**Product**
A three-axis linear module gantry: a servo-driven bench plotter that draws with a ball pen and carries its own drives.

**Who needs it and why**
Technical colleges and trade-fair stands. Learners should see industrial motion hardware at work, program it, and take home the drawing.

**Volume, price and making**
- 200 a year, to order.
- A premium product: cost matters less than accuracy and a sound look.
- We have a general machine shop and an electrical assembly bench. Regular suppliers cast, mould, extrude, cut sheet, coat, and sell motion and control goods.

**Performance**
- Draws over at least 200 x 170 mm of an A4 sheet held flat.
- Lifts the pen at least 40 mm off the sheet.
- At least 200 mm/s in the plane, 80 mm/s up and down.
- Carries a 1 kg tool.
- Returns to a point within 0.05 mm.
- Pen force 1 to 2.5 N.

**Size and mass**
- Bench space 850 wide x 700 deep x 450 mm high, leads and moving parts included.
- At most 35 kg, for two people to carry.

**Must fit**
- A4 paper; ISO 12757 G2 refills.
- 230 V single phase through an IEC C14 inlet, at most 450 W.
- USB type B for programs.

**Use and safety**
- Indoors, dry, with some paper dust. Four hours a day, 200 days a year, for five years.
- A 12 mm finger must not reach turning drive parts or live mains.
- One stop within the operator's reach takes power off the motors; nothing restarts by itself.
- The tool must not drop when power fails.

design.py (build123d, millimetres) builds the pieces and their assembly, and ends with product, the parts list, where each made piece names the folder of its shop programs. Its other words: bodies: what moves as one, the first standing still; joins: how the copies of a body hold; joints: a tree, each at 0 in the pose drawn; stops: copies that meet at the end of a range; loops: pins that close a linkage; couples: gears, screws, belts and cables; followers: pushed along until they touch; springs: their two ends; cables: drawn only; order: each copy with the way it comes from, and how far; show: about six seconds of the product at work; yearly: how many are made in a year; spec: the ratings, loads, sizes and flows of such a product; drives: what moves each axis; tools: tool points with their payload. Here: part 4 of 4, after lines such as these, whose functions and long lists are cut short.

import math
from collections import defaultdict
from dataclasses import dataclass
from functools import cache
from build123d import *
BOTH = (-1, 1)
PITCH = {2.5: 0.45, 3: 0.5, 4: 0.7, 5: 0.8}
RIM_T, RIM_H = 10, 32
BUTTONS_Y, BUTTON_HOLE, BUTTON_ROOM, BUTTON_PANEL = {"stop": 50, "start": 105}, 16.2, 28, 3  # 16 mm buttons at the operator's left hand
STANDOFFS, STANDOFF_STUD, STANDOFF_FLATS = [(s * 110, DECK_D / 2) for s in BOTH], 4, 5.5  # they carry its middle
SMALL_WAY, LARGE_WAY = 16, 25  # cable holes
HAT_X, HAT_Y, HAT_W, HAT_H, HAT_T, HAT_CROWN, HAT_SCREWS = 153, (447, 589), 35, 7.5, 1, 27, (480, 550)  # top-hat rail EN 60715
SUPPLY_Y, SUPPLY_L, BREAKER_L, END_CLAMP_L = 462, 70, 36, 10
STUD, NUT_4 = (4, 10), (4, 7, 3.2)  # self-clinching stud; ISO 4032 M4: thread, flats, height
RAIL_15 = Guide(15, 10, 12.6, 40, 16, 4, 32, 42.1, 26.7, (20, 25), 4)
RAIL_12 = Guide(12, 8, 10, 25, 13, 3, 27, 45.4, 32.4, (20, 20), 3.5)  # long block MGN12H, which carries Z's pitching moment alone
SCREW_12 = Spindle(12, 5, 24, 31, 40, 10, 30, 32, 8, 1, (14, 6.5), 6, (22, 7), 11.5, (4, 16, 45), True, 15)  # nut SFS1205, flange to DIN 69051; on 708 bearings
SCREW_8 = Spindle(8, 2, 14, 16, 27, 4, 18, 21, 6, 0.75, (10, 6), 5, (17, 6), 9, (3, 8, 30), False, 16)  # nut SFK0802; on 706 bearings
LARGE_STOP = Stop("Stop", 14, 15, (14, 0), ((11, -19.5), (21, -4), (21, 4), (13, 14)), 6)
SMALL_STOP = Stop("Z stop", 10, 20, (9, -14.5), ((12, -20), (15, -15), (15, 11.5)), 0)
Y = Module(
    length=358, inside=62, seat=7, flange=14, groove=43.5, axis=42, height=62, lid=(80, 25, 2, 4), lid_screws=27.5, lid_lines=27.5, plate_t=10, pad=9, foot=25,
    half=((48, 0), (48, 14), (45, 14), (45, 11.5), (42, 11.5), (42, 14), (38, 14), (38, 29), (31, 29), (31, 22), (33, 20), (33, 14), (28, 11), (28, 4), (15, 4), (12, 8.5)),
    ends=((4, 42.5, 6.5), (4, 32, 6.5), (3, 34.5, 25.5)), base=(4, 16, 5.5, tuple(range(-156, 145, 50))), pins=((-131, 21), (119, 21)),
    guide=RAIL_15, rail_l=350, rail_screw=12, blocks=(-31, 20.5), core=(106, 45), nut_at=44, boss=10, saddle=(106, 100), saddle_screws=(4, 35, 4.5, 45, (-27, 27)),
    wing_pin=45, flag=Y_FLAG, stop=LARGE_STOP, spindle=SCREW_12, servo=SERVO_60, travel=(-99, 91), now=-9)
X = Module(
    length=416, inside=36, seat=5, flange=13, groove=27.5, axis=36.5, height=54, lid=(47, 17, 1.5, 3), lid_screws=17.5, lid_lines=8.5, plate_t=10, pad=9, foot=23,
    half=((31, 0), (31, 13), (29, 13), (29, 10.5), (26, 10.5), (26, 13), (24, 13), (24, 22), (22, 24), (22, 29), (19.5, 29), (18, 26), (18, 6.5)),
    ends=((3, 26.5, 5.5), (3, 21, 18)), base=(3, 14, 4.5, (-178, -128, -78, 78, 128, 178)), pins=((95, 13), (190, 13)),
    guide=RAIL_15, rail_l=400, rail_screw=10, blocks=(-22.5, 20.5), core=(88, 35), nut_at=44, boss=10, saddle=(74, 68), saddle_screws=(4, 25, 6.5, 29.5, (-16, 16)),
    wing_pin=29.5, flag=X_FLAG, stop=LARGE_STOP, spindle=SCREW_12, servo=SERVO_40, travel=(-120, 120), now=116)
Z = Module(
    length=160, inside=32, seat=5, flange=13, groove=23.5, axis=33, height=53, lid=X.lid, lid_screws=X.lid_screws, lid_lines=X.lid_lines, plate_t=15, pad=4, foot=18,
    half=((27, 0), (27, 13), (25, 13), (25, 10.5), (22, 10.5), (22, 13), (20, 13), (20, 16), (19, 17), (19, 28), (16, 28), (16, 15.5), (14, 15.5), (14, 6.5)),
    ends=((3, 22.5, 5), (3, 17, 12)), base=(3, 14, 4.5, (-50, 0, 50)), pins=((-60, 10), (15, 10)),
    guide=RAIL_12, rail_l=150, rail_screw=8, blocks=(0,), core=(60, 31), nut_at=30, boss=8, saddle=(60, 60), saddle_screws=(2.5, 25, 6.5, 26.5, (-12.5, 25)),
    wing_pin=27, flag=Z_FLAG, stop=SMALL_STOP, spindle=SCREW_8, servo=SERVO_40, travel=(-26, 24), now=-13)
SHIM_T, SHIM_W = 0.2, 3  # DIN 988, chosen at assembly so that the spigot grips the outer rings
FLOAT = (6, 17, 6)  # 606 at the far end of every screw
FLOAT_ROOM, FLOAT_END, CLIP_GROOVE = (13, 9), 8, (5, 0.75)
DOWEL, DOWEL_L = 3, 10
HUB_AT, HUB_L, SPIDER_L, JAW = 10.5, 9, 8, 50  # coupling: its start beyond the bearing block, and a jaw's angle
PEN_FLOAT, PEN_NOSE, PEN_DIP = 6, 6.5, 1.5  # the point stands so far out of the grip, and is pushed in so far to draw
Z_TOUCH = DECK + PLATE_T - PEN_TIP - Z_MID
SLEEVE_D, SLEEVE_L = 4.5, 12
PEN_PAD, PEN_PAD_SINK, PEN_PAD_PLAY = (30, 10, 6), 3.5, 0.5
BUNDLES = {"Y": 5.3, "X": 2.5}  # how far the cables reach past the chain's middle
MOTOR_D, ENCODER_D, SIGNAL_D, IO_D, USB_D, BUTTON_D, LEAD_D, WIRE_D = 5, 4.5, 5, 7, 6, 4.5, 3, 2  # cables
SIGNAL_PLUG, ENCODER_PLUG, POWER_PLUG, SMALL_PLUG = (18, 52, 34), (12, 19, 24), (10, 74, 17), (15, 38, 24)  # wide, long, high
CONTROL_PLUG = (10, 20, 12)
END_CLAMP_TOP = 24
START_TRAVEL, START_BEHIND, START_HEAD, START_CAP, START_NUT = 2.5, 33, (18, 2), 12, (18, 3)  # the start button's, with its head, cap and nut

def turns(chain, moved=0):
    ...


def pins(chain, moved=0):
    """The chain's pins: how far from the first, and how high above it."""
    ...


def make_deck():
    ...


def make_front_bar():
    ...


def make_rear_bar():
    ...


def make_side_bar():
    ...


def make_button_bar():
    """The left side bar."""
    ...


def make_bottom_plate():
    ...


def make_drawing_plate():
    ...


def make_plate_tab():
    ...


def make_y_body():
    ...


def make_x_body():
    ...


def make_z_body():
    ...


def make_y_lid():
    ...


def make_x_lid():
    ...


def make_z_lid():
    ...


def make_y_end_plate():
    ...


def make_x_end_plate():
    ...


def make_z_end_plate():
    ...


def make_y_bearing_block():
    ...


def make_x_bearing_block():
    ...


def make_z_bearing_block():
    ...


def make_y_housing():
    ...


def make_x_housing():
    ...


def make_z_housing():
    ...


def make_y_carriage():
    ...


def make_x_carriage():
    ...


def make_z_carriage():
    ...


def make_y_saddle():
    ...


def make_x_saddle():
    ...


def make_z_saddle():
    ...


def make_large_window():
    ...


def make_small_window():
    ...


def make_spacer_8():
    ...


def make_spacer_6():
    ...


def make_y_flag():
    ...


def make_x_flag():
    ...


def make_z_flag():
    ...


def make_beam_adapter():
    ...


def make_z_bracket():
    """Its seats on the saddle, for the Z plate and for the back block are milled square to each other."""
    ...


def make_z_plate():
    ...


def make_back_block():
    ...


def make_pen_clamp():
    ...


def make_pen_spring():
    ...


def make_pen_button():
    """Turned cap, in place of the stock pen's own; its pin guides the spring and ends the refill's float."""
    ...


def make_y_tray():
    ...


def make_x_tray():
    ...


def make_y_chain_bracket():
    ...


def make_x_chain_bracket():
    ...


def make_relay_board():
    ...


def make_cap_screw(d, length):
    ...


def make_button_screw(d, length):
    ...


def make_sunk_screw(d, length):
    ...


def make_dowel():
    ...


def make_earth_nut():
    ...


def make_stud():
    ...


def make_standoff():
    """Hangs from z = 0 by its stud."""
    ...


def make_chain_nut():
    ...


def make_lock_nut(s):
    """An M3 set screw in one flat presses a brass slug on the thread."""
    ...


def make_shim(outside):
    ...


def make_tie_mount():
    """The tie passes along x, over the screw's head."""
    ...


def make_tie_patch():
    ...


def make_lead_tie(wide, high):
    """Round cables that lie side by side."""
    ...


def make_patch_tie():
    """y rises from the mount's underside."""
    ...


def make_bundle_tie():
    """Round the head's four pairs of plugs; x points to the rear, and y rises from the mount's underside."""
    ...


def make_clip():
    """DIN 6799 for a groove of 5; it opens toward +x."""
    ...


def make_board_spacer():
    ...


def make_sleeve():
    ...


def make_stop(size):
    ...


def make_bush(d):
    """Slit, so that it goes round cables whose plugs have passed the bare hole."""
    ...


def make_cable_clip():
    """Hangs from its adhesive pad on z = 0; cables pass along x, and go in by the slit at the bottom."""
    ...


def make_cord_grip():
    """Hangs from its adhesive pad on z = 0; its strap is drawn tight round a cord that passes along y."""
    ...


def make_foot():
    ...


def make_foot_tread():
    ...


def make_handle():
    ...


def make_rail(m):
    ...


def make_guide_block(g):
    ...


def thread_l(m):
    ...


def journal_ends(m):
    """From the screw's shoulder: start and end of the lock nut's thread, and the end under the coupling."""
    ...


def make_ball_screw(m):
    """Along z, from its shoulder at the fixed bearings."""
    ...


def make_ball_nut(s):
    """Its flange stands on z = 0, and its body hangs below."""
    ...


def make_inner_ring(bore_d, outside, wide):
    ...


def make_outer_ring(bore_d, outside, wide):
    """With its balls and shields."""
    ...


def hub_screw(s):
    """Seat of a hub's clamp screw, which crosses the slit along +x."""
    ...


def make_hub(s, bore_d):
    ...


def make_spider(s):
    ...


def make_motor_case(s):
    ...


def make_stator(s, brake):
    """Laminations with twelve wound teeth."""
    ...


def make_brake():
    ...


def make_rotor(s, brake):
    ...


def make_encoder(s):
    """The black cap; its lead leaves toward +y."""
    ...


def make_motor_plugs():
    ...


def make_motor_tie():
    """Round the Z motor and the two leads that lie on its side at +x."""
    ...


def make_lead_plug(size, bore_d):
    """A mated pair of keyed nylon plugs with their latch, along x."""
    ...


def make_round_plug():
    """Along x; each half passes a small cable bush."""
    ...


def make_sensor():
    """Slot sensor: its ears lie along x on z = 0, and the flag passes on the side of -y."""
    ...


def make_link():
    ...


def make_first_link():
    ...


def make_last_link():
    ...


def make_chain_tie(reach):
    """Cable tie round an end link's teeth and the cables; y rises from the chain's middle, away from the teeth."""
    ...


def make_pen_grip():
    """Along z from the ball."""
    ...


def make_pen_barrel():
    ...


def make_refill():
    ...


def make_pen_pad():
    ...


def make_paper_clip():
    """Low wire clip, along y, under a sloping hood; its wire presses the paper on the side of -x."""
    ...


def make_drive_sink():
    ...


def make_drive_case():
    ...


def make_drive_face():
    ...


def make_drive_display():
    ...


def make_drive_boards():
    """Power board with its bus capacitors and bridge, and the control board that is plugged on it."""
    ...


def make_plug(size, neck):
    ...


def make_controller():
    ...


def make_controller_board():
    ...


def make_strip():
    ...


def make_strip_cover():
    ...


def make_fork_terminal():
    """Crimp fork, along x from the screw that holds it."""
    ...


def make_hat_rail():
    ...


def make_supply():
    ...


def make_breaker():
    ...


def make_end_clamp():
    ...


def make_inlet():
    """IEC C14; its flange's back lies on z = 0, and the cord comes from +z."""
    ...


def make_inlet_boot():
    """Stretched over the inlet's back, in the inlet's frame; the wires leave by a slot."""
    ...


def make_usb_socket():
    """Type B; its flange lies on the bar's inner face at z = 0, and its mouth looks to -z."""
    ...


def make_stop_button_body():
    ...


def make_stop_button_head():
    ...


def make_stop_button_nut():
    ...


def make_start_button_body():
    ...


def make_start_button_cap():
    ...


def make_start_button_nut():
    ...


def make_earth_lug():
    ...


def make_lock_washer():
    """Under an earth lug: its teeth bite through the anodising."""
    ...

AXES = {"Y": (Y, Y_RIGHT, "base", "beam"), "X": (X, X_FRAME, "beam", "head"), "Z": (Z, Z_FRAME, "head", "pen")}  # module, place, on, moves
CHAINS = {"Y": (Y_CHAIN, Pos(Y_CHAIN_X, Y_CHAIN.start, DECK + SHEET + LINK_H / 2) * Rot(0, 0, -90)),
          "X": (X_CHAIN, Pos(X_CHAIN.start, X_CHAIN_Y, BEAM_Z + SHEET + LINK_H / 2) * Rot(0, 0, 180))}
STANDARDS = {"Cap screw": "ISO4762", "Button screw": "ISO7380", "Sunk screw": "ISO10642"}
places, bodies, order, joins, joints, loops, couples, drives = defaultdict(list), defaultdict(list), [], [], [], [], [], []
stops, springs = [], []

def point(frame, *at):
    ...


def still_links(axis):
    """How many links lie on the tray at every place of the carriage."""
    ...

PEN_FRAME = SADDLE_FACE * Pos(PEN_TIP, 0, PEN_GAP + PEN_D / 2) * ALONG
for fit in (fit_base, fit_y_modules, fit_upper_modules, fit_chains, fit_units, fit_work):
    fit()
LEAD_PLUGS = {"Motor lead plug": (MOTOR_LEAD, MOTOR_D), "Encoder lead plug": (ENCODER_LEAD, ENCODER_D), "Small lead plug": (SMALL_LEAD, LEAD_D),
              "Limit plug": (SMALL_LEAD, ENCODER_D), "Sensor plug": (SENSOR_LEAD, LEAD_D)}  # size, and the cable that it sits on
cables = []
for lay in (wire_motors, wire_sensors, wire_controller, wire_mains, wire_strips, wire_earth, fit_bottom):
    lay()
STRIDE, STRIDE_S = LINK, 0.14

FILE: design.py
FIGURE = ((0, 60), (-40, 100), (-180, 100), (-220, 60), (-220, -40), (-180, -80), (-40, -80), (0, -40), (0, 0))


def pose(x, y):
    move = {"x": x, "y": y}
    for axis, moved in (("X", x), ("Y", y)):
        chain = CHAINS[axis][0]
        moved += moved + pins(chain, moved)[-1][0] - pins(chain)[-1][0]  # the links are chords of the bend
        for i in range(still_links(axis), chain.links - 1):
            move[f"{axis} link {i + 1}"] = round(turns(chain, moved)[i] - turns(chain)[i], 2)
    return move


def drawing():
    for (x0, y0), (x1, y1) in zip(((0, 0), *FIGURE), FIGURE):
        count = max(abs(x1 - x0), abs(y1 - y0)) // STRIDE
        for i in range(1, count + 1):
            yield {"move": pose(x0 + (x1 - x0) * i / count, y0 + (y1 - y0) * i / count), "seconds": STRIDE_S, "steady": True}


# ---------------------------------------------------------------- The list of pieces
ANODISED, BLACK = "anodised aluminium", "black plastic"


def made(names, material, finish):
    return {name: {"folder": name.lower().replace(" ", "_"), "material": material, "finish": finish} for name in names}


def bought(name, material, finish, grams, threads=()):
    return {"bought": name, "material": material, "finish": finish, "grams": grams, **({"threads": list(threads)} if threads else {})}


def thread(male, d, pitch, start, end):
    return {"male": male, "d": d, "pitch": pitch, "from": list(start), "to": list(end)}


def module_pieces(axis, watts, grams):
    """What is bought for one driven module; grams: of its motor's case, stator, rotor and encoder."""
    m = AXES[axis][0]
    s, servo, guide = m.spindle, m.servo, m.guide
    rail = f"profile rail and carriage, miniature {guide.width}" + ", long type" * (guide is RAIL_12)
    screw = f"ball screw and nut {s.d} x {s.lead}"
    coupling = f"jaw coupling {servo.coupling} x {2 * HUB_L + SPIDER_L}, bores {s.end} and {servo.shaft}"
    motor = f"AC servo motor {servo.frame} mm, 200 V {watts} W, with 23-bit encoder" + " and 24 V brake" * (axis == "Z")
    _, y, z = hub_screw(servo)
    clamp = [thread(False, 2.5, PITCH[2.5], (0.5, y, z), (0.3 * servo.coupling, y, z))]
    tops = [(a * guide.holes[0] / 2, b * guide.holes[1] / 2) for a in BOTH for b in BOTH]
    small = s is SCREW_8
    extra = {"Y": {"Y motor plugs": bought(motor, "PA6", BLACK, 20)}, "X": {}, "Z": {"Z brake": bought(motor, "steel", "steel", 110)}}[axis]
    return {f"{axis} rail": bought(rail, "bearing steel", "steel", round(m.rail_l * (0.65 if small else 1.06))),
            f"Guide block {guide.width}": bought(rail, "bearing steel", "steel", 54 if small else 59, [thread(False, 3, PITCH[3], (*at, guide.top), (*at, guide.top - guide.deep)) for at in tops]),
            f"{axis} ball screw": bought(screw, "bearing steel", "steel", round(thread_l(m) * s.d ** 2 / 160), [thread(True, s.journal, s.fine, *[(0, 0, z) for z in journal_ends(m)[1::-1]])]),
            f"Ball nut {s.d}": bought(screw, "bearing steel", "steel", 25 if small else 120),
            f"Lock nut M{s.journal}": bought(f"hexagon bearing nut M{s.journal} x {s.fine} with set screw and brass slug", "steel", "blackened steel", 3 if small else 6,
                                             [thread(False, s.journal, s.fine, (0, 0, 0), (0, 0, s.lock[1]))]),
            f"Shim {s.bearing[0]}": bought(f"shim ring {s.bearing[0] - 2 * SHIM_W} x {s.bearing[0]} x {SHIM_T}, steel, DIN 988", "steel", "steel", 0.2),
            **{f"Bearing 70{s.journal} {part} ring": bought(f"angular contact ball bearing 70{s.journal}, {s.journal} x {s.bearing[0]} x {s.bearing[1]}", "bearing steel", "steel", share * (1 if small else 2))
               for part, share in (("inner", 2), ("outer", 4))},
            f"{axis} screw hub": bought(coupling, "aluminium", "aluminium", servo.coupling // 2 - 2, clamp),
            f"{axis} spider": bought(coupling, "polyurethane", BLACK, 2),
            f"{axis} motor hub": bought(coupling, "aluminium", "aluminium", servo.coupling // 2 - 2, clamp),
            f"{axis} motor case": bought(motor, "aluminium", "#c9cacb paint", grams[0]),
            f"{axis} stator": bought(motor, "electrical steel", "copper", grams[1]),
            f"{axis} rotor": bought(motor, "steel", "steel", grams[2]),
            f"{axis} encoder": bought(motor, "PBT-GF30", "#2b2c2e plastic", grams[3]), **extra}


DRIVE = "AC servo drive 230 V 200 W, 1.6 A, 6.5 A peak"
CONTROLLER = "four-axis pulse motion controller 24 V 8 W with USB"
STRIP = "barrier terminal strip 10 poles 15 A with cover"
CHAIN = "cable chain 15 x 30 R32"
PEN = "ball pen, barrel 11, for G2 refills"
FOOT = "machine foot 30 x 36 with rubber tread, M5"
STOP_BUTTON = "emergency stop button 16 mm, 2 NC, 24 V 3 A, pull or turn to release"
START_BUTTON = "panel push button 16 mm, momentary, flush, 3 A, lit 24 V"

pieces = {
    **made(["Deck", "Front bar", "Rear bar", "Side bar", "Button bar", "Beam adapter", "Z bracket", "Z plate", "Back block", "Pen button"], "aluminium 6061-T6", ANODISED),
    **made([f"{axis} {part}" for axis in AXES for part in ("body", "lid")], "aluminium 6063-T6", ANODISED),
    **made([f"{axis} {part}" for axis in AXES for part in ("end plate", "bearing block", "housing", "carriage", "saddle")], "aluminium 6061-T6", ANODISED),
    **made(["Drawing plate", "Pen clamp", "Large window", "Small window"], "acrylic", "clear"),
    **made(["Y tray", "X tray", "Y chain bracket", "X chain bracket", "Y flag", "X flag", "Z flag", "Plate tab"], "stainless steel 304", "stainless steel"),
    **made(["Spacer 8", "Spacer 6"], "stainless steel 303", "stainless steel"),
    **made(["Relay board"], "FR4", "green"),
    **made(["Bottom plate"], "aluminium 5052-H32", "aluminium"),
    **made(["Pen spring"], "spring steel", "steel"),
    **module_pieces("Y", 200, (260, 330, 165, 45)), **module_pieces("X", 100, (150, 190, 100, 25)), **module_pieces("Z", 50, (150, 105, 80, 25)),
    **{name: {"bought": f"{standard} {name.split()[-1]}", "finish": "stainless steel"} for name in places for kind, standard in STANDARDS.items() if name.startswith(kind)},
    "Dowel": {"bought": f"ISO2338 {DOWEL}x{DOWEL_L}"},
    "Nut M3": {"bought": "ISO10511 M3"},
    "Clip": {"bought": f"DIN6799 {CLIP_GROOVE[0]}"},
    "Bearing 606 inner ring": bought("ball bearing 606 ZZ, 6 x 17 x 6", "bearing steel", "steel", 2),
    "Bearing 606 outer ring": bought("ball bearing 606 ZZ, 6 x 17 x 6", "bearing steel", "steel", 4),
    **{s.name: bought(f"push-in stop {s.d} x {s.long}, polyurethane rubber 90 Shore A", "rubber", "black rubber", grams) for s, grams in ((LARGE_STOP, 2.8), (SMALL_STOP, 1.9))},
    "Limit sensor": bought("slot photo sensor 24 V NPN, on while its slot is clear, with lead", "PBT-GF30", BLACK, 4),
    "Tie mount": bought("screw-on cable tie mount", "PA6", BLACK, 0.5),
    "Tie patch": bought("self-adhesive cable tie mount 19 x 19", "PA6", "white plastic", 0.7),
    "First link": bought(f"{CHAIN}, fixed end", "PA6-GF30", BLACK, 7),
    "Chain link": bought(CHAIN, "PA6-GF30", BLACK, 6),
    "Last link": bought(f"{CHAIN}, moving end", "PA6-GF30", BLACK, 7),
    "Foot": bought(FOOT, "PA6-GF30", BLACK, 23),
    "Foot tread": bought(FOOT, "rubber", "black rubber", 1),
    "Handle": bought("bridge handle 120, M5", "PA6-GF30", BLACK, 28),
    **{f"Cable bush {d}": bought(f"slit snap bush for a {d} mm hole", "PA6", BLACK, 1) for d in (SMALL_WAY, LARGE_WAY)},
    "Cable clip": bought("self-adhesive cable clip 46 x 27", "PA6", "white plastic", 2),
    "Cord grip": bought("self-adhesive stand-off with cable tie, for one cord", "PA6", "white plastic", 0.6),
    "Board spacer": bought("spacer 6 x 3.2 x 5", "PA6", "white plastic", 0.2),
    "Clamp sleeve": bought(f"steel spacer sleeve {SLEEVE_D} x 3.2 x {SLEEVE_L}", "stainless steel", "stainless steel", 0.7),
    "Standoff": bought(f"hexagon standoff M3 x {RIM_H}, male and female", "aluminium", "aluminium", 2.2,
                       [thread(True, 3, PITCH[3], (0, 0, STANDOFF_STUD), (0, 0, 0)), thread(False, 3, PITCH[3], (0, 0, -RIM_H), (0, 0, 8 - RIM_H))]),
    "Earth stud": {"bought": f"STUD M{STUD[0]}x{STUD[1]}"},
    "Earth nut": {"bought": f"ISO4032 M{NUT_4[0]}"},
    "USB socket": bought("USB type B panel socket with lead", "PVC", BLACK, 12),
    "Mains inlet": bought("IEC C14 inlet 250 V 10 A", "PA6 V0", BLACK, 10),
    "Inlet boot": bought("insulating boot for an IEC C14 inlet", "rubber", "black rubber", 3),
    "Stop button": bought(STOP_BUTTON, "PA6", BLACK, 12, [thread(True, 16, 1, (0, 0, -14), (0, 0, 0))]),
    "Stop button head": bought(STOP_BUTTON, "PC", "red plastic", 6),
    "Stop button nut": bought("ring nut M16 x 1", "PA6", BLACK, 1, [thread(False, 16, 1, (0, 0, -BUTTON_PANEL - 4), (0, 0, -BUTTON_PANEL))]),
    "Start button": bought(START_BUTTON, "stainless steel", "stainless steel", 13.7, [thread(True, 16, 1, (0, 0, -15), (0, 0, 0))]),
    "Start button cap": bought(START_BUTTON, "stainless steel", "stainless steel", 2.3),
    "Start button nut": bought("hexagon panel nut M16 x 1", "brass", "nickel", 2.4, [thread(False, 16, 1, (0, 0, 0), (0, 0, START_NUT[1]))]),
    "Earth lug": bought("crimp ring terminal M4", "copper", "tin", 1),
    "Lock washer": bought("toothed lock washer M4", "steel", "zinc steel", 0.1),
    "Fork terminal": bought("crimp fork terminal M3 with marker sleeve", "copper", "white plastic", 0.4),
    "Motor lead plug": bought("pair of 4-way lead plugs 250 V 9 A", "PA6", "#efe9d8 plastic", 6),
    "Encoder lead plug": bought("pair of 9-way lead plugs", "PA6", "#efe9d8 plastic", 7),
    "Small lead plug": bought("pair of keyed 4-way lead plugs 50 V 3 A", "PA6", "#efe9d8 plastic", 2),
    "Limit plug": bought("pair of keyed 4-way lead plugs 50 V 3 A", "PA6", BLACK, 2),
    "Sensor plug": bought("pair of keyed miniature lead plugs 50 V 1 A", "PA6", BLACK, 0.7),
    "Round plug": bought("pair of 6-way M8 round plugs, shielded", "PA6", BLACK, 8),
    **{f"{name} tie": bought("cable tie 3.6 x 200", "PA6", BLACK, 0.8) for name in ("Motor", "Bundle")},
    **{f"{name} tie": bought("cable tie 3.6 x 100", "PA6", BLACK, 0.4) for name in ("Y chain", "X chain", "Patch", "Signal", "Controller")},
    "Drive heat sink": bought(DRIVE, "aluminium", "aluminium", 330),
    "Drive case": bought(DRIVE, "PC-ABS V0", "#222325 plastic", 70),
    "Drive face": bought(DRIVE, "PC-ABS V0", "#d6d6d2 plastic", 40),
    "Drive display": bought(DRIVE, "PC", "#3a3b3d plastic", 10),
    "Drive boards": bought(DRIVE, "FR4", "green plastic", 350),
    "Signal plug": bought("50-way half-pitch plug with hood", "ABS", "#303133 plastic", 28),
    "Encoder plug": bought("6-way encoder plug", "ABS", "#8d9094 plastic", 9),
    "Power plug": bought("11-way spring terminal plug 250 V 8 A", "PA6 V0", "#b9bab7 plastic", 16),
    "Controller": bought(CONTROLLER, "steel", "black paint", 360),
    "Controller board": bought(CONTROLLER, "FR4", "green plastic", 110),
    "Controller plug": bought("36-way half-pitch plug with hood", "ABS", "#303133 plastic", 20),
    "Supply plug": bought("3-way terminal plug 5.08, 24 V 10 A", "PA6 V0", "#7fcfa5 plastic", 5),
    "Terminal strip": bought(STRIP, "PC V0", "#4a4b4d plastic", 85),
    "Strip cover": bought(STRIP, "PC", "#dfe1e2 plastic", 4),
    "Top-hat rail": bought("top-hat rail EN 60715 35 x 7.5, 142 long", "steel", "zinc steel", 45),
    "End clamp": bought("end clamp for top-hat rail", "steel", "zinc steel", 15, [thread(False, 4, PITCH[4], (0, END_CLAMP_L / 2, END_CLAMP_TOP), (0, END_CLAMP_L / 2, HAT_H))]),
    "Power supply": bought("rail power supply 230 V to 24 V 2.5 A 60 W", "PC-ABS V0", "#565b62 plastic", 240),
    "Breaker": bought("two-pole circuit breaker 230 V C6", "PA6 V0", "white plastic", 200),
    "Paper clip": bought("clipboard wire clip 100", "steel", "nickel", 32),
    "Pen grip": bought(PEN, "ABS", "white plastic", 4),
    "Pen barrel": bought(PEN, "PC", "#1e8fe0 plastic", 5),
    "Pen refill": bought("ball pen refill ISO 12757 G2", "PP", "nickel", 3),
    "Pen pad": bought(f"self-adhesive sponge rubber pad {PEN_PAD[0]} x {PEN_PAD[1]} x {PEN_PAD[2]}", "foam", "black rubber", 0.5),
}

if __name__ == "__main__":
    assembly = Compound(children=[
        *[at * make_deck() for at in places["Deck"]],  # Deck
        *[at * make_front_bar() for at in places["Front bar"]],  # Front bar
        *[at * make_rear_bar() for at in places["Rear bar"]],  # Rear bar
        *[at * make_side_bar() for at in places["Side bar"]],  # Side bar
        *[at * make_button_bar() for at in places["Button bar"]],  # Button bar
        *[at * make_bottom_plate() for at in places["Bottom plate"]],  # Bottom plate
        *[at * make_drawing_plate() for at in places["Drawing plate"]],  # Drawing plate
        *[at * make_plate_tab() for at in places["Plate tab"]],  # Plate tab
        *[at * make_y_body() for at in places["Y body"]],  # Y body
        *[at * make_y_lid() for at in places["Y lid"]],  # Y lid
        *[at * make_y_end_plate() for at in places["Y end plate"]],  # Y end plate
        *[at * make_y_bearing_block() for at in places["Y bearing block"]],  # Y bearing block
        *[at * make_y_housing() for at in places["Y housing"]],  # Y housing
        *[at * make_y_carriage() for at in places["Y carriage"]],  # Y carriage
        *[at * make_y_saddle() for at in places["Y saddle"]],  # Y saddle
        *[at * make_x_body() for at in places["X body"]],  # X body
        *[at * make_x_lid() for at in places["X lid"]],  # X lid
        *[at * make_x_end_plate() for at in places["X end plate"]],  # X end plate
        *[at * make_x_bearing_block() for at in places["X bearing block"]],  # X bearing block
        *[at * make_x_housing() for at in places["X housing"]],  # X housing
        *[at * make_x_carriage() for at in places["X carriage"]],  # X carriage
        *[at * make_x_saddle() for at in places["X saddle"]],  # X saddle
        *[at * make_z_body() for at in places["Z body"]],  # Z body
        *[at * make_z_lid() for at in places["Z lid"]],  # Z lid
        *[at * make_z_end_plate() for at in places["Z end plate"]],  # Z end plate
        *[at * make_z_bearing_block() for at in places["Z bearing block"]],  # Z bearing block
        *[at * make_z_housing() for at in places["Z housing"]],  # Z housing
        *[at * make_z_carriage() for at in places["Z carriage"]],  # Z carriage
        *[at * make_z_saddle() for at in places["Z saddle"]],  # Z saddle
        *[at * make_large_window() for at in places["Large window"]],  # Large window
        *[at * make_small_window() for at in places["Small window"]],  # Small window
        *[at * make_spacer_8() for at in places["Spacer 8"]],  # Spacer 8
        *[at * make_spacer_6() for at in places["Spacer 6"]],  # Spacer 6
        *[at * make_y_flag() for at in places["Y flag"]],  # Y flag
        *[at * make_x_flag() for at in places["X flag"]],  # X flag
        *[at * make_z_flag() for at in places["Z flag"]],  # Z flag
        *[at * make_beam_adapter() for at in places["Beam adapter"]],  # Beam adapter
        *[at * make_z_bracket() for at in places["Z bracket"]],  # Z bracket
        *[at * make_z_plate() for at in places["Z plate"]],  # Z plate
        *[at * make_back_block() for at in places["Back block"]],  # Back block
        *[at * make_pen_clamp() for at in places["Pen clamp"]],  # Pen clamp
        *[at * make_y_tray() for at in places["Y tray"]],  # Y tray
        *[at * make_x_tray() for at in places["X tray"]],  # X tray
        *[at * make_y_chain_bracket() for at in places["Y chain bracket"]],  # Y chain bracket
        *[at * make_x_chain_bracket() for at in places["X chain bracket"]],  # X chain bracket
        *[at * make_relay_board() for at in places["Relay board"]],  # Relay board
        *[at * make_pen_spring() for at in places["Pen spring"]],  # Pen spring
        *[at * make_rail(Y) for at in places["Y rail"]],  # Y rail
        *[at * make_ball_screw(Y) for at in places["Y ball screw"]],  # Y ball screw
        *[at * make_hub(Y.servo, Y.spindle.end) for at in places["Y screw hub"]],  # Y screw hub
        *[at * make_spider(Y.servo) for at in places["Y spider"]],  # Y spider
        *[at * make_hub(Y.servo, Y.servo.shaft) for at in places["Y motor hub"]],  # Y motor hub
        *[at * make_motor_case(Y.servo) for at in places["Y motor case"]],  # Y motor case
        *[at * make_stator(Y.servo, brake=False) for at in places["Y stator"]],  # Y stator
        *[at * make_rotor(Y.servo, brake=False) for at in places["Y rotor"]],  # Y rotor
        *[at * make_encoder(Y.servo) for at in places["Y encoder"]],  # Y encoder
        *[at * make_rail(X) for at in places["X rail"]],  # X rail
        *[at * make_ball_screw(X) for at in places["X ball screw"]],  # X ball screw
        *[at * make_hub(X.servo, X.spindle.end) for at in places["X screw hub"]],  # X screw hub
        *[at * make_spider(X.servo) for at in places["X spider"]],  # X spider
        *[at * make_hub(X.servo, X.servo.shaft) for at in places["X motor hub"]],  # X motor hub
        *[at * make_motor_case(X.servo) for at in places["X motor case"]],  # X motor case
        *[at * make_stator(X.servo, brake=False) for at in places["X stator"]],  # X stator
        *[at * make_rotor(X.servo, brake=False) for at in places["X rotor"]],  # X rotor
        *[at * make_encoder(X.servo) for at in places["X encoder"]],  # X encoder
        *[at * make_rail(Z) for at in places["Z rail"]],  # Z rail
        *[at * make_ball_screw(Z) for at in places["Z ball screw"]],  # Z ball screw
        *[at * make_hub(Z.servo, Z.spindle.end) for at in places["Z screw hub"]],  # Z screw hub
        *[at * make_spider(Z.servo) for at in places["Z spider"]],  # Z spider
        *[at * make_hub(Z.servo, Z.servo.shaft) for at in places["Z motor hub"]],  # Z motor hub
        *[at * make_motor_case(Z.servo) for at in places["Z motor case"]],  # Z motor case
        *[at * make_stator(Z.servo, brake=True) for at in places["Z stator"]],  # Z stator
        *[at * make_rotor(Z.servo, brake=True) for at in places["Z rotor"]],  # Z rotor
        *[at * make_encoder(Z.servo) for at in places["Z encoder"]],  # Z encoder
        *[at * make_motor_plugs() for at in places["Y motor plugs"]],  # Y motor plugs
        *[at * make_brake() for at in places["Z brake"]],  # Z brake
        *[at * make_guide_block(RAIL_15) for at in places["Guide block 15"]],  # Guide block 15
        *[at * make_guide_block(RAIL_12) for at in places["Guide block 12"]],  # Guide block 12
        *[at * make_ball_nut(SCREW_12) for at in places["Ball nut 12"]],  # Ball nut 12
        *[at * make_lock_nut(SCREW_12) for at in places["Lock nut M8"]],  # Lock nut M8
        *[at * make_shim(SCREW_12.bearing[0]) for at in places["Shim 22"]],  # Shim 22
        *[at * make_inner_ring(SCREW_12.journal, *SCREW_12.bearing) for at in places["Bearing 708 inner ring"]],  # Bearing 708 inner ring
        *[at * make_outer_ring(SCREW_12.journal, *SCREW_12.bearing) for at in places["Bearing 708 outer ring"]],  # Bearing 708 outer ring
        *[at * make_ball_nut(SCREW_8) for at in places["Ball nut 8"]],  # Ball nut 8
        *[at * make_lock_nut(SCREW_8) for at in places["Lock nut M6"]],  # Lock nut M6
        *[at * make_shim(SCREW_8.bearing[0]) for at in places["Shim 17"]],  # Shim 17
        *[at * make_inner_ring(SCREW_8.journal, *SCREW_8.bearing) for at in places["Bearing 706 inner ring"]],  # Bearing 706 inner ring
        *[at * make_outer_ring(SCREW_8.journal, *SCREW_8.bearing) for at in places["Bearing 706 outer ring"]],  # Bearing 706 outer ring
        *[at * make_inner_ring(*FLOAT) for at in places["Bearing 606 inner ring"]],  # Bearing 606 inner ring
        *[at * make_outer_ring(*FLOAT) for at in places["Bearing 606 outer ring"]],  # Bearing 606 outer ring
        *[at * make_clip() for at in places["Clip"]],  # Clip
        *[at * make_stop(LARGE_STOP) for at in places["Stop"]],  # Stop
        *[at * make_stop(SMALL_STOP) for at in places["Z stop"]],  # Z stop
        *[at * make_sensor() for at in places["Limit sensor"]],  # Limit sensor
        *[at * make_tie_mount() for at in places["Tie mount"]],  # Tie mount
        *[at * make_tie_patch() for at in places["Tie patch"]],  # Tie patch
        *[at * make_first_link() for at in places["First link"]],  # First link
        *[at * make_link() for at in places["Chain link"]],  # Chain link
        *[at * make_last_link() for at in places["Last link"]],  # Last link
        *[at * make_foot() for at in places["Foot"]],  # Foot
        *[at * make_foot_tread() for at in places["Foot tread"]],  # Foot tread
        *[at * make_handle() for at in places["Handle"]],  # Handle
        *[at * make_board_spacer() for at in places["Board spacer"]],  # Board spacer
        *[at * make_sleeve() for at in places["Clamp sleeve"]],  # Clamp sleeve
        *[at * make_standoff() for at in places["Standoff"]],  # Standoff
        *[at * make_stud() for at in places["Earth stud"]],  # Earth stud
        *[at * make_earth_nut() for at in places["Earth nut"]],  # Earth nut
        *[at * make_usb_socket() for at in places["USB socket"]],  # USB socket
        *[at * make_inlet() for at in places["Mains inlet"]],  # Mains inlet
        *[at * make_inlet_boot() for at in places["Inlet boot"]],  # Inlet boot
        *[at * make_stop_button_body() for at in places["Stop button"]],  # Stop button
        *[at * make_stop_button_head() for at in places["Stop button head"]],  # Stop button head
        *[at * make_stop_button_nut() for at in places["Stop button nut"]],  # Stop button nut
        *[at * make_start_button_body() for at in places["Start button"]],  # Start button
        *[at * make_start_button_cap() for at in places["Start button cap"]],  # Start button cap
        *[at * make_start_button_nut() for at in places["Start button nut"]],  # Start button nut
        *[at * make_earth_lug() for at in places["Earth lug"]],  # Earth lug
        *[at * make_lock_washer() for at in places["Lock washer"]],  # Lock washer
        *[at * make_drive_sink() for at in places["Drive heat sink"]],  # Drive heat sink
        *[at * make_drive_case() for at in places["Drive case"]],  # Drive case
        *[at * make_drive_face() for at in places["Drive face"]],  # Drive face
        *[at * make_drive_display() for at in places["Drive display"]],  # Drive display
        *[at * make_drive_boards() for at in places["Drive boards"]],  # Drive boards
        *[at * make_controller() for at in places["Controller"]],  # Controller

        *[at * make_controller_board() for at in places["Controller board"]],  # Controller board
        *[at * make_strip() for at in places["Terminal strip"]],  # Terminal strip
        *[at * make_strip_cover() for at in places["Strip cover"]],  # Strip cover
        *[at * make_hat_rail() for at in places["Top-hat rail"]],  # Top-hat rail
        *[at * make_end_clamp() for at in places["End clamp"]],  # End clamp
        *[at * make_supply() for at in places["Power supply"]],  # Power supply
        *[at * make_breaker() for at in places["Breaker"]],  # Breaker
        *[at * make_paper_clip() for at in places["Paper clip"]],  # Paper clip
        *[at * make_pen_grip() for at in places["Pen grip"]],  # Pen grip
        *[at * make_pen_barrel() for at in places["Pen barrel"]],  # Pen barrel
        *[at * make_pen_button() for at in places["Pen button"]],  # Pen button
        *[at * make_refill() for at in places["Pen refill"]],  # Pen refill
        *[at * make_pen_pad() for at in places["Pen pad"]],  # Pen pad
        *[at * make_dowel() for at in places["Dowel"]],  # Dowel
        *[at * make_bush(SMALL_WAY) for at in places["Cable bush 16"]],  # Cable bush 16
        *[at * make_bush(LARGE_WAY) for at in places["Cable bush 25"]],  # Cable bush 25
        *[at * make_plug(SIGNAL_PLUG, neck=15) for at in places["Signal plug"]],  # Signal plug
        *[at * make_plug(ENCODER_PLUG, neck=9) for at in places["Encoder plug"]],  # Encoder plug
        *[at * make_plug(POWER_PLUG, neck=0) for at in places["Power plug"]],  # Power plug
        *[at * make_plug(SMALL_PLUG, neck=13) for at in places["Controller plug"]],  # Controller plug
        *[at * make_plug(CONTROL_PLUG, neck=0) for at in places["Supply plug"]],  # Supply plug
        *[at * make_cable_clip() for at in places["Cable clip"]],  # Cable clip
        *[at * make_cord_grip() for at in places["Cord grip"]],  # Cord grip
        *[at * make_fork_terminal() for at in places["Fork terminal"]],  # Fork terminal
        *[at * make_lead_plug(*LEAD_PLUGS["Motor lead plug"]) for at in places["Motor lead plug"]],  # Motor lead plug
        *[at * make_lead_plug(*LEAD_PLUGS["Encoder lead plug"]) for at in places["Encoder lead plug"]],  # Encoder lead plug
        *[at * make_lead_plug(*LEAD_PLUGS["Small lead plug"]) for at in places["Small lead plug"]],  # Small lead plug
        *[at * make_lead_plug(*LEAD_PLUGS["Limit plug"]) for at in places["Limit plug"]],  # Limit plug
        *[at * make_lead_plug(*LEAD_PLUGS["Sensor plug"]) for at in places["Sensor plug"]],  # Sensor plug
        *[at * make_round_plug() for at in places["Round plug"]],  # Round plug
        *[at * make_bundle_tie() for at in places["Bundle tie"]],  # Bundle tie
        *[at * make_patch_tie() for at in places["Patch tie"]],  # Patch tie
        *[at * make_lead_tie(3 * SIGNAL_D, SIGNAL_D) for at in places["Signal tie"]],  # Signal tie
        *[at * make_lead_tie(IO_D + USB_D, IO_D) for at in places["Controller tie"]],  # Controller tie
        *[at * make_motor_tie() for at in places["Motor tie"]],  # Motor tie
        *[at * make_chain_tie(BUNDLES["Y"]) for at in places["Y chain tie"]],  # Y chain tie
        *[at * make_chain_tie(BUNDLES["X"]) for at in places["X chain tie"]],  # X chain tie
        *[at * make_chain_nut() for at in places["Nut M3"]],  # Nut M3
        *[at * make_button_screw(2.5, 6) for at in places["Button screw M2.5x6"]],  # Button screw M2.5x6
        *[at * make_button_screw(3, 6) for at in places["Button screw M3x6"]],  # Button screw M3x6
        *[at * make_button_screw(3, 8) for at in places["Button screw M3x8"]],  # Button screw M3x8
        *[at * make_button_screw(3, 10) for at in places["Button screw M3x10"]],  # Button screw M3x10
        *[at * make_button_screw(4, 8) for at in places["Button screw M4x8"]],  # Button screw M4x8
        *[at * make_cap_screw(2.5, 8) for at in places["Cap screw M2.5x8"]],  # Cap screw M2.5x8
        *[at * make_cap_screw(2.5, 10) for at in places["Cap screw M2.5x10"]],  # Cap screw M2.5x10
        *[at * make_cap_screw(2.5, 25) for at in places["Cap screw M2.5x25"]],  # Cap screw M2.5x25
        *[at * make_cap_screw(3, 8) for at in places["Cap screw M3x8"]],  # Cap screw M3x8
        *[at * make_cap_screw(3, 10) for at in places["Cap screw M3x10"]],  # Cap screw M3x10
        *[at * make_cap_screw(3, 12) for at in places["Cap screw M3x12"]],  # Cap screw M3x12
        *[at * make_cap_screw(3, 14) for at in places["Cap screw M3x14"]],  # Cap screw M3x14
        *[at * make_cap_screw(3, 18) for at in places["Cap screw M3x18"]],  # Cap screw M3x18
        *[at * make_cap_screw(3, 45) for at in places["Cap screw M3x45"]],  # Cap screw M3x45
        *[at * make_cap_screw(4, 10) for at in places["Cap screw M4x10"]],  # Cap screw M4x10
        *[at * make_cap_screw(4, 12) for at in places["Cap screw M4x12"]],  # Cap screw M4x12
        *[at * make_cap_screw(4, 16) for at in places["Cap screw M4x16"]],  # Cap screw M4x16
        *[at * make_cap_screw(4, 25) for at in places["Cap screw M4x25"]],  # Cap screw M4x25
        *[at * make_cap_screw(4, 35) for at in places["Cap screw M4x35"]],  # Cap screw M4x35
        *[at * make_cap_screw(4, 40) for at in places["Cap screw M4x40"]],  # Cap screw M4x40
        *[at * make_cap_screw(5, 16) for at in places["Cap screw M5x16"]],  # Cap screw M5x16
        *[at * make_cap_screw(5, 30) for at in places["Cap screw M5x30"]],  # Cap screw M5x30
        *[at * make_sunk_screw(3, 10) for at in places["Sunk screw M3x10"]],  # Sunk screw M3x10
    ])

product = {
    "name": "Three-axis linear module gantry",
    "yearly": 200,
    "pieces": pieces,
    "bodies": dict(bodies),
    "joins": joins,
    "joints": joints,
    "stops": stops,
    "springs": springs,
    "followers": [{"joint": "refill", "between": ["Pen refill-1", "Drawing plate-1"], "toward": -1}],
    "loops": loops,
    "couples": couples,
    "drives": drives,
    "tools": [{"on": "Pen clamp-1", "at": point(PEN_FRAME, 0, 0, 0), "payload_kg": 1}],
    "cables": cables,
    "order": order,
    "show": [{"move": {"z": Z_TOUCH - PEN_DIP - Z.now}, "seconds": 0.4}, *drawing(), {"move": {"z": Z.travel[1] - Z.now}, "seconds": 0.7}, {"move": {"z": 0}, "seconds": 0.5}],
    "spec": {"grams": 30000, "volts": 230, "watts": 450},
}
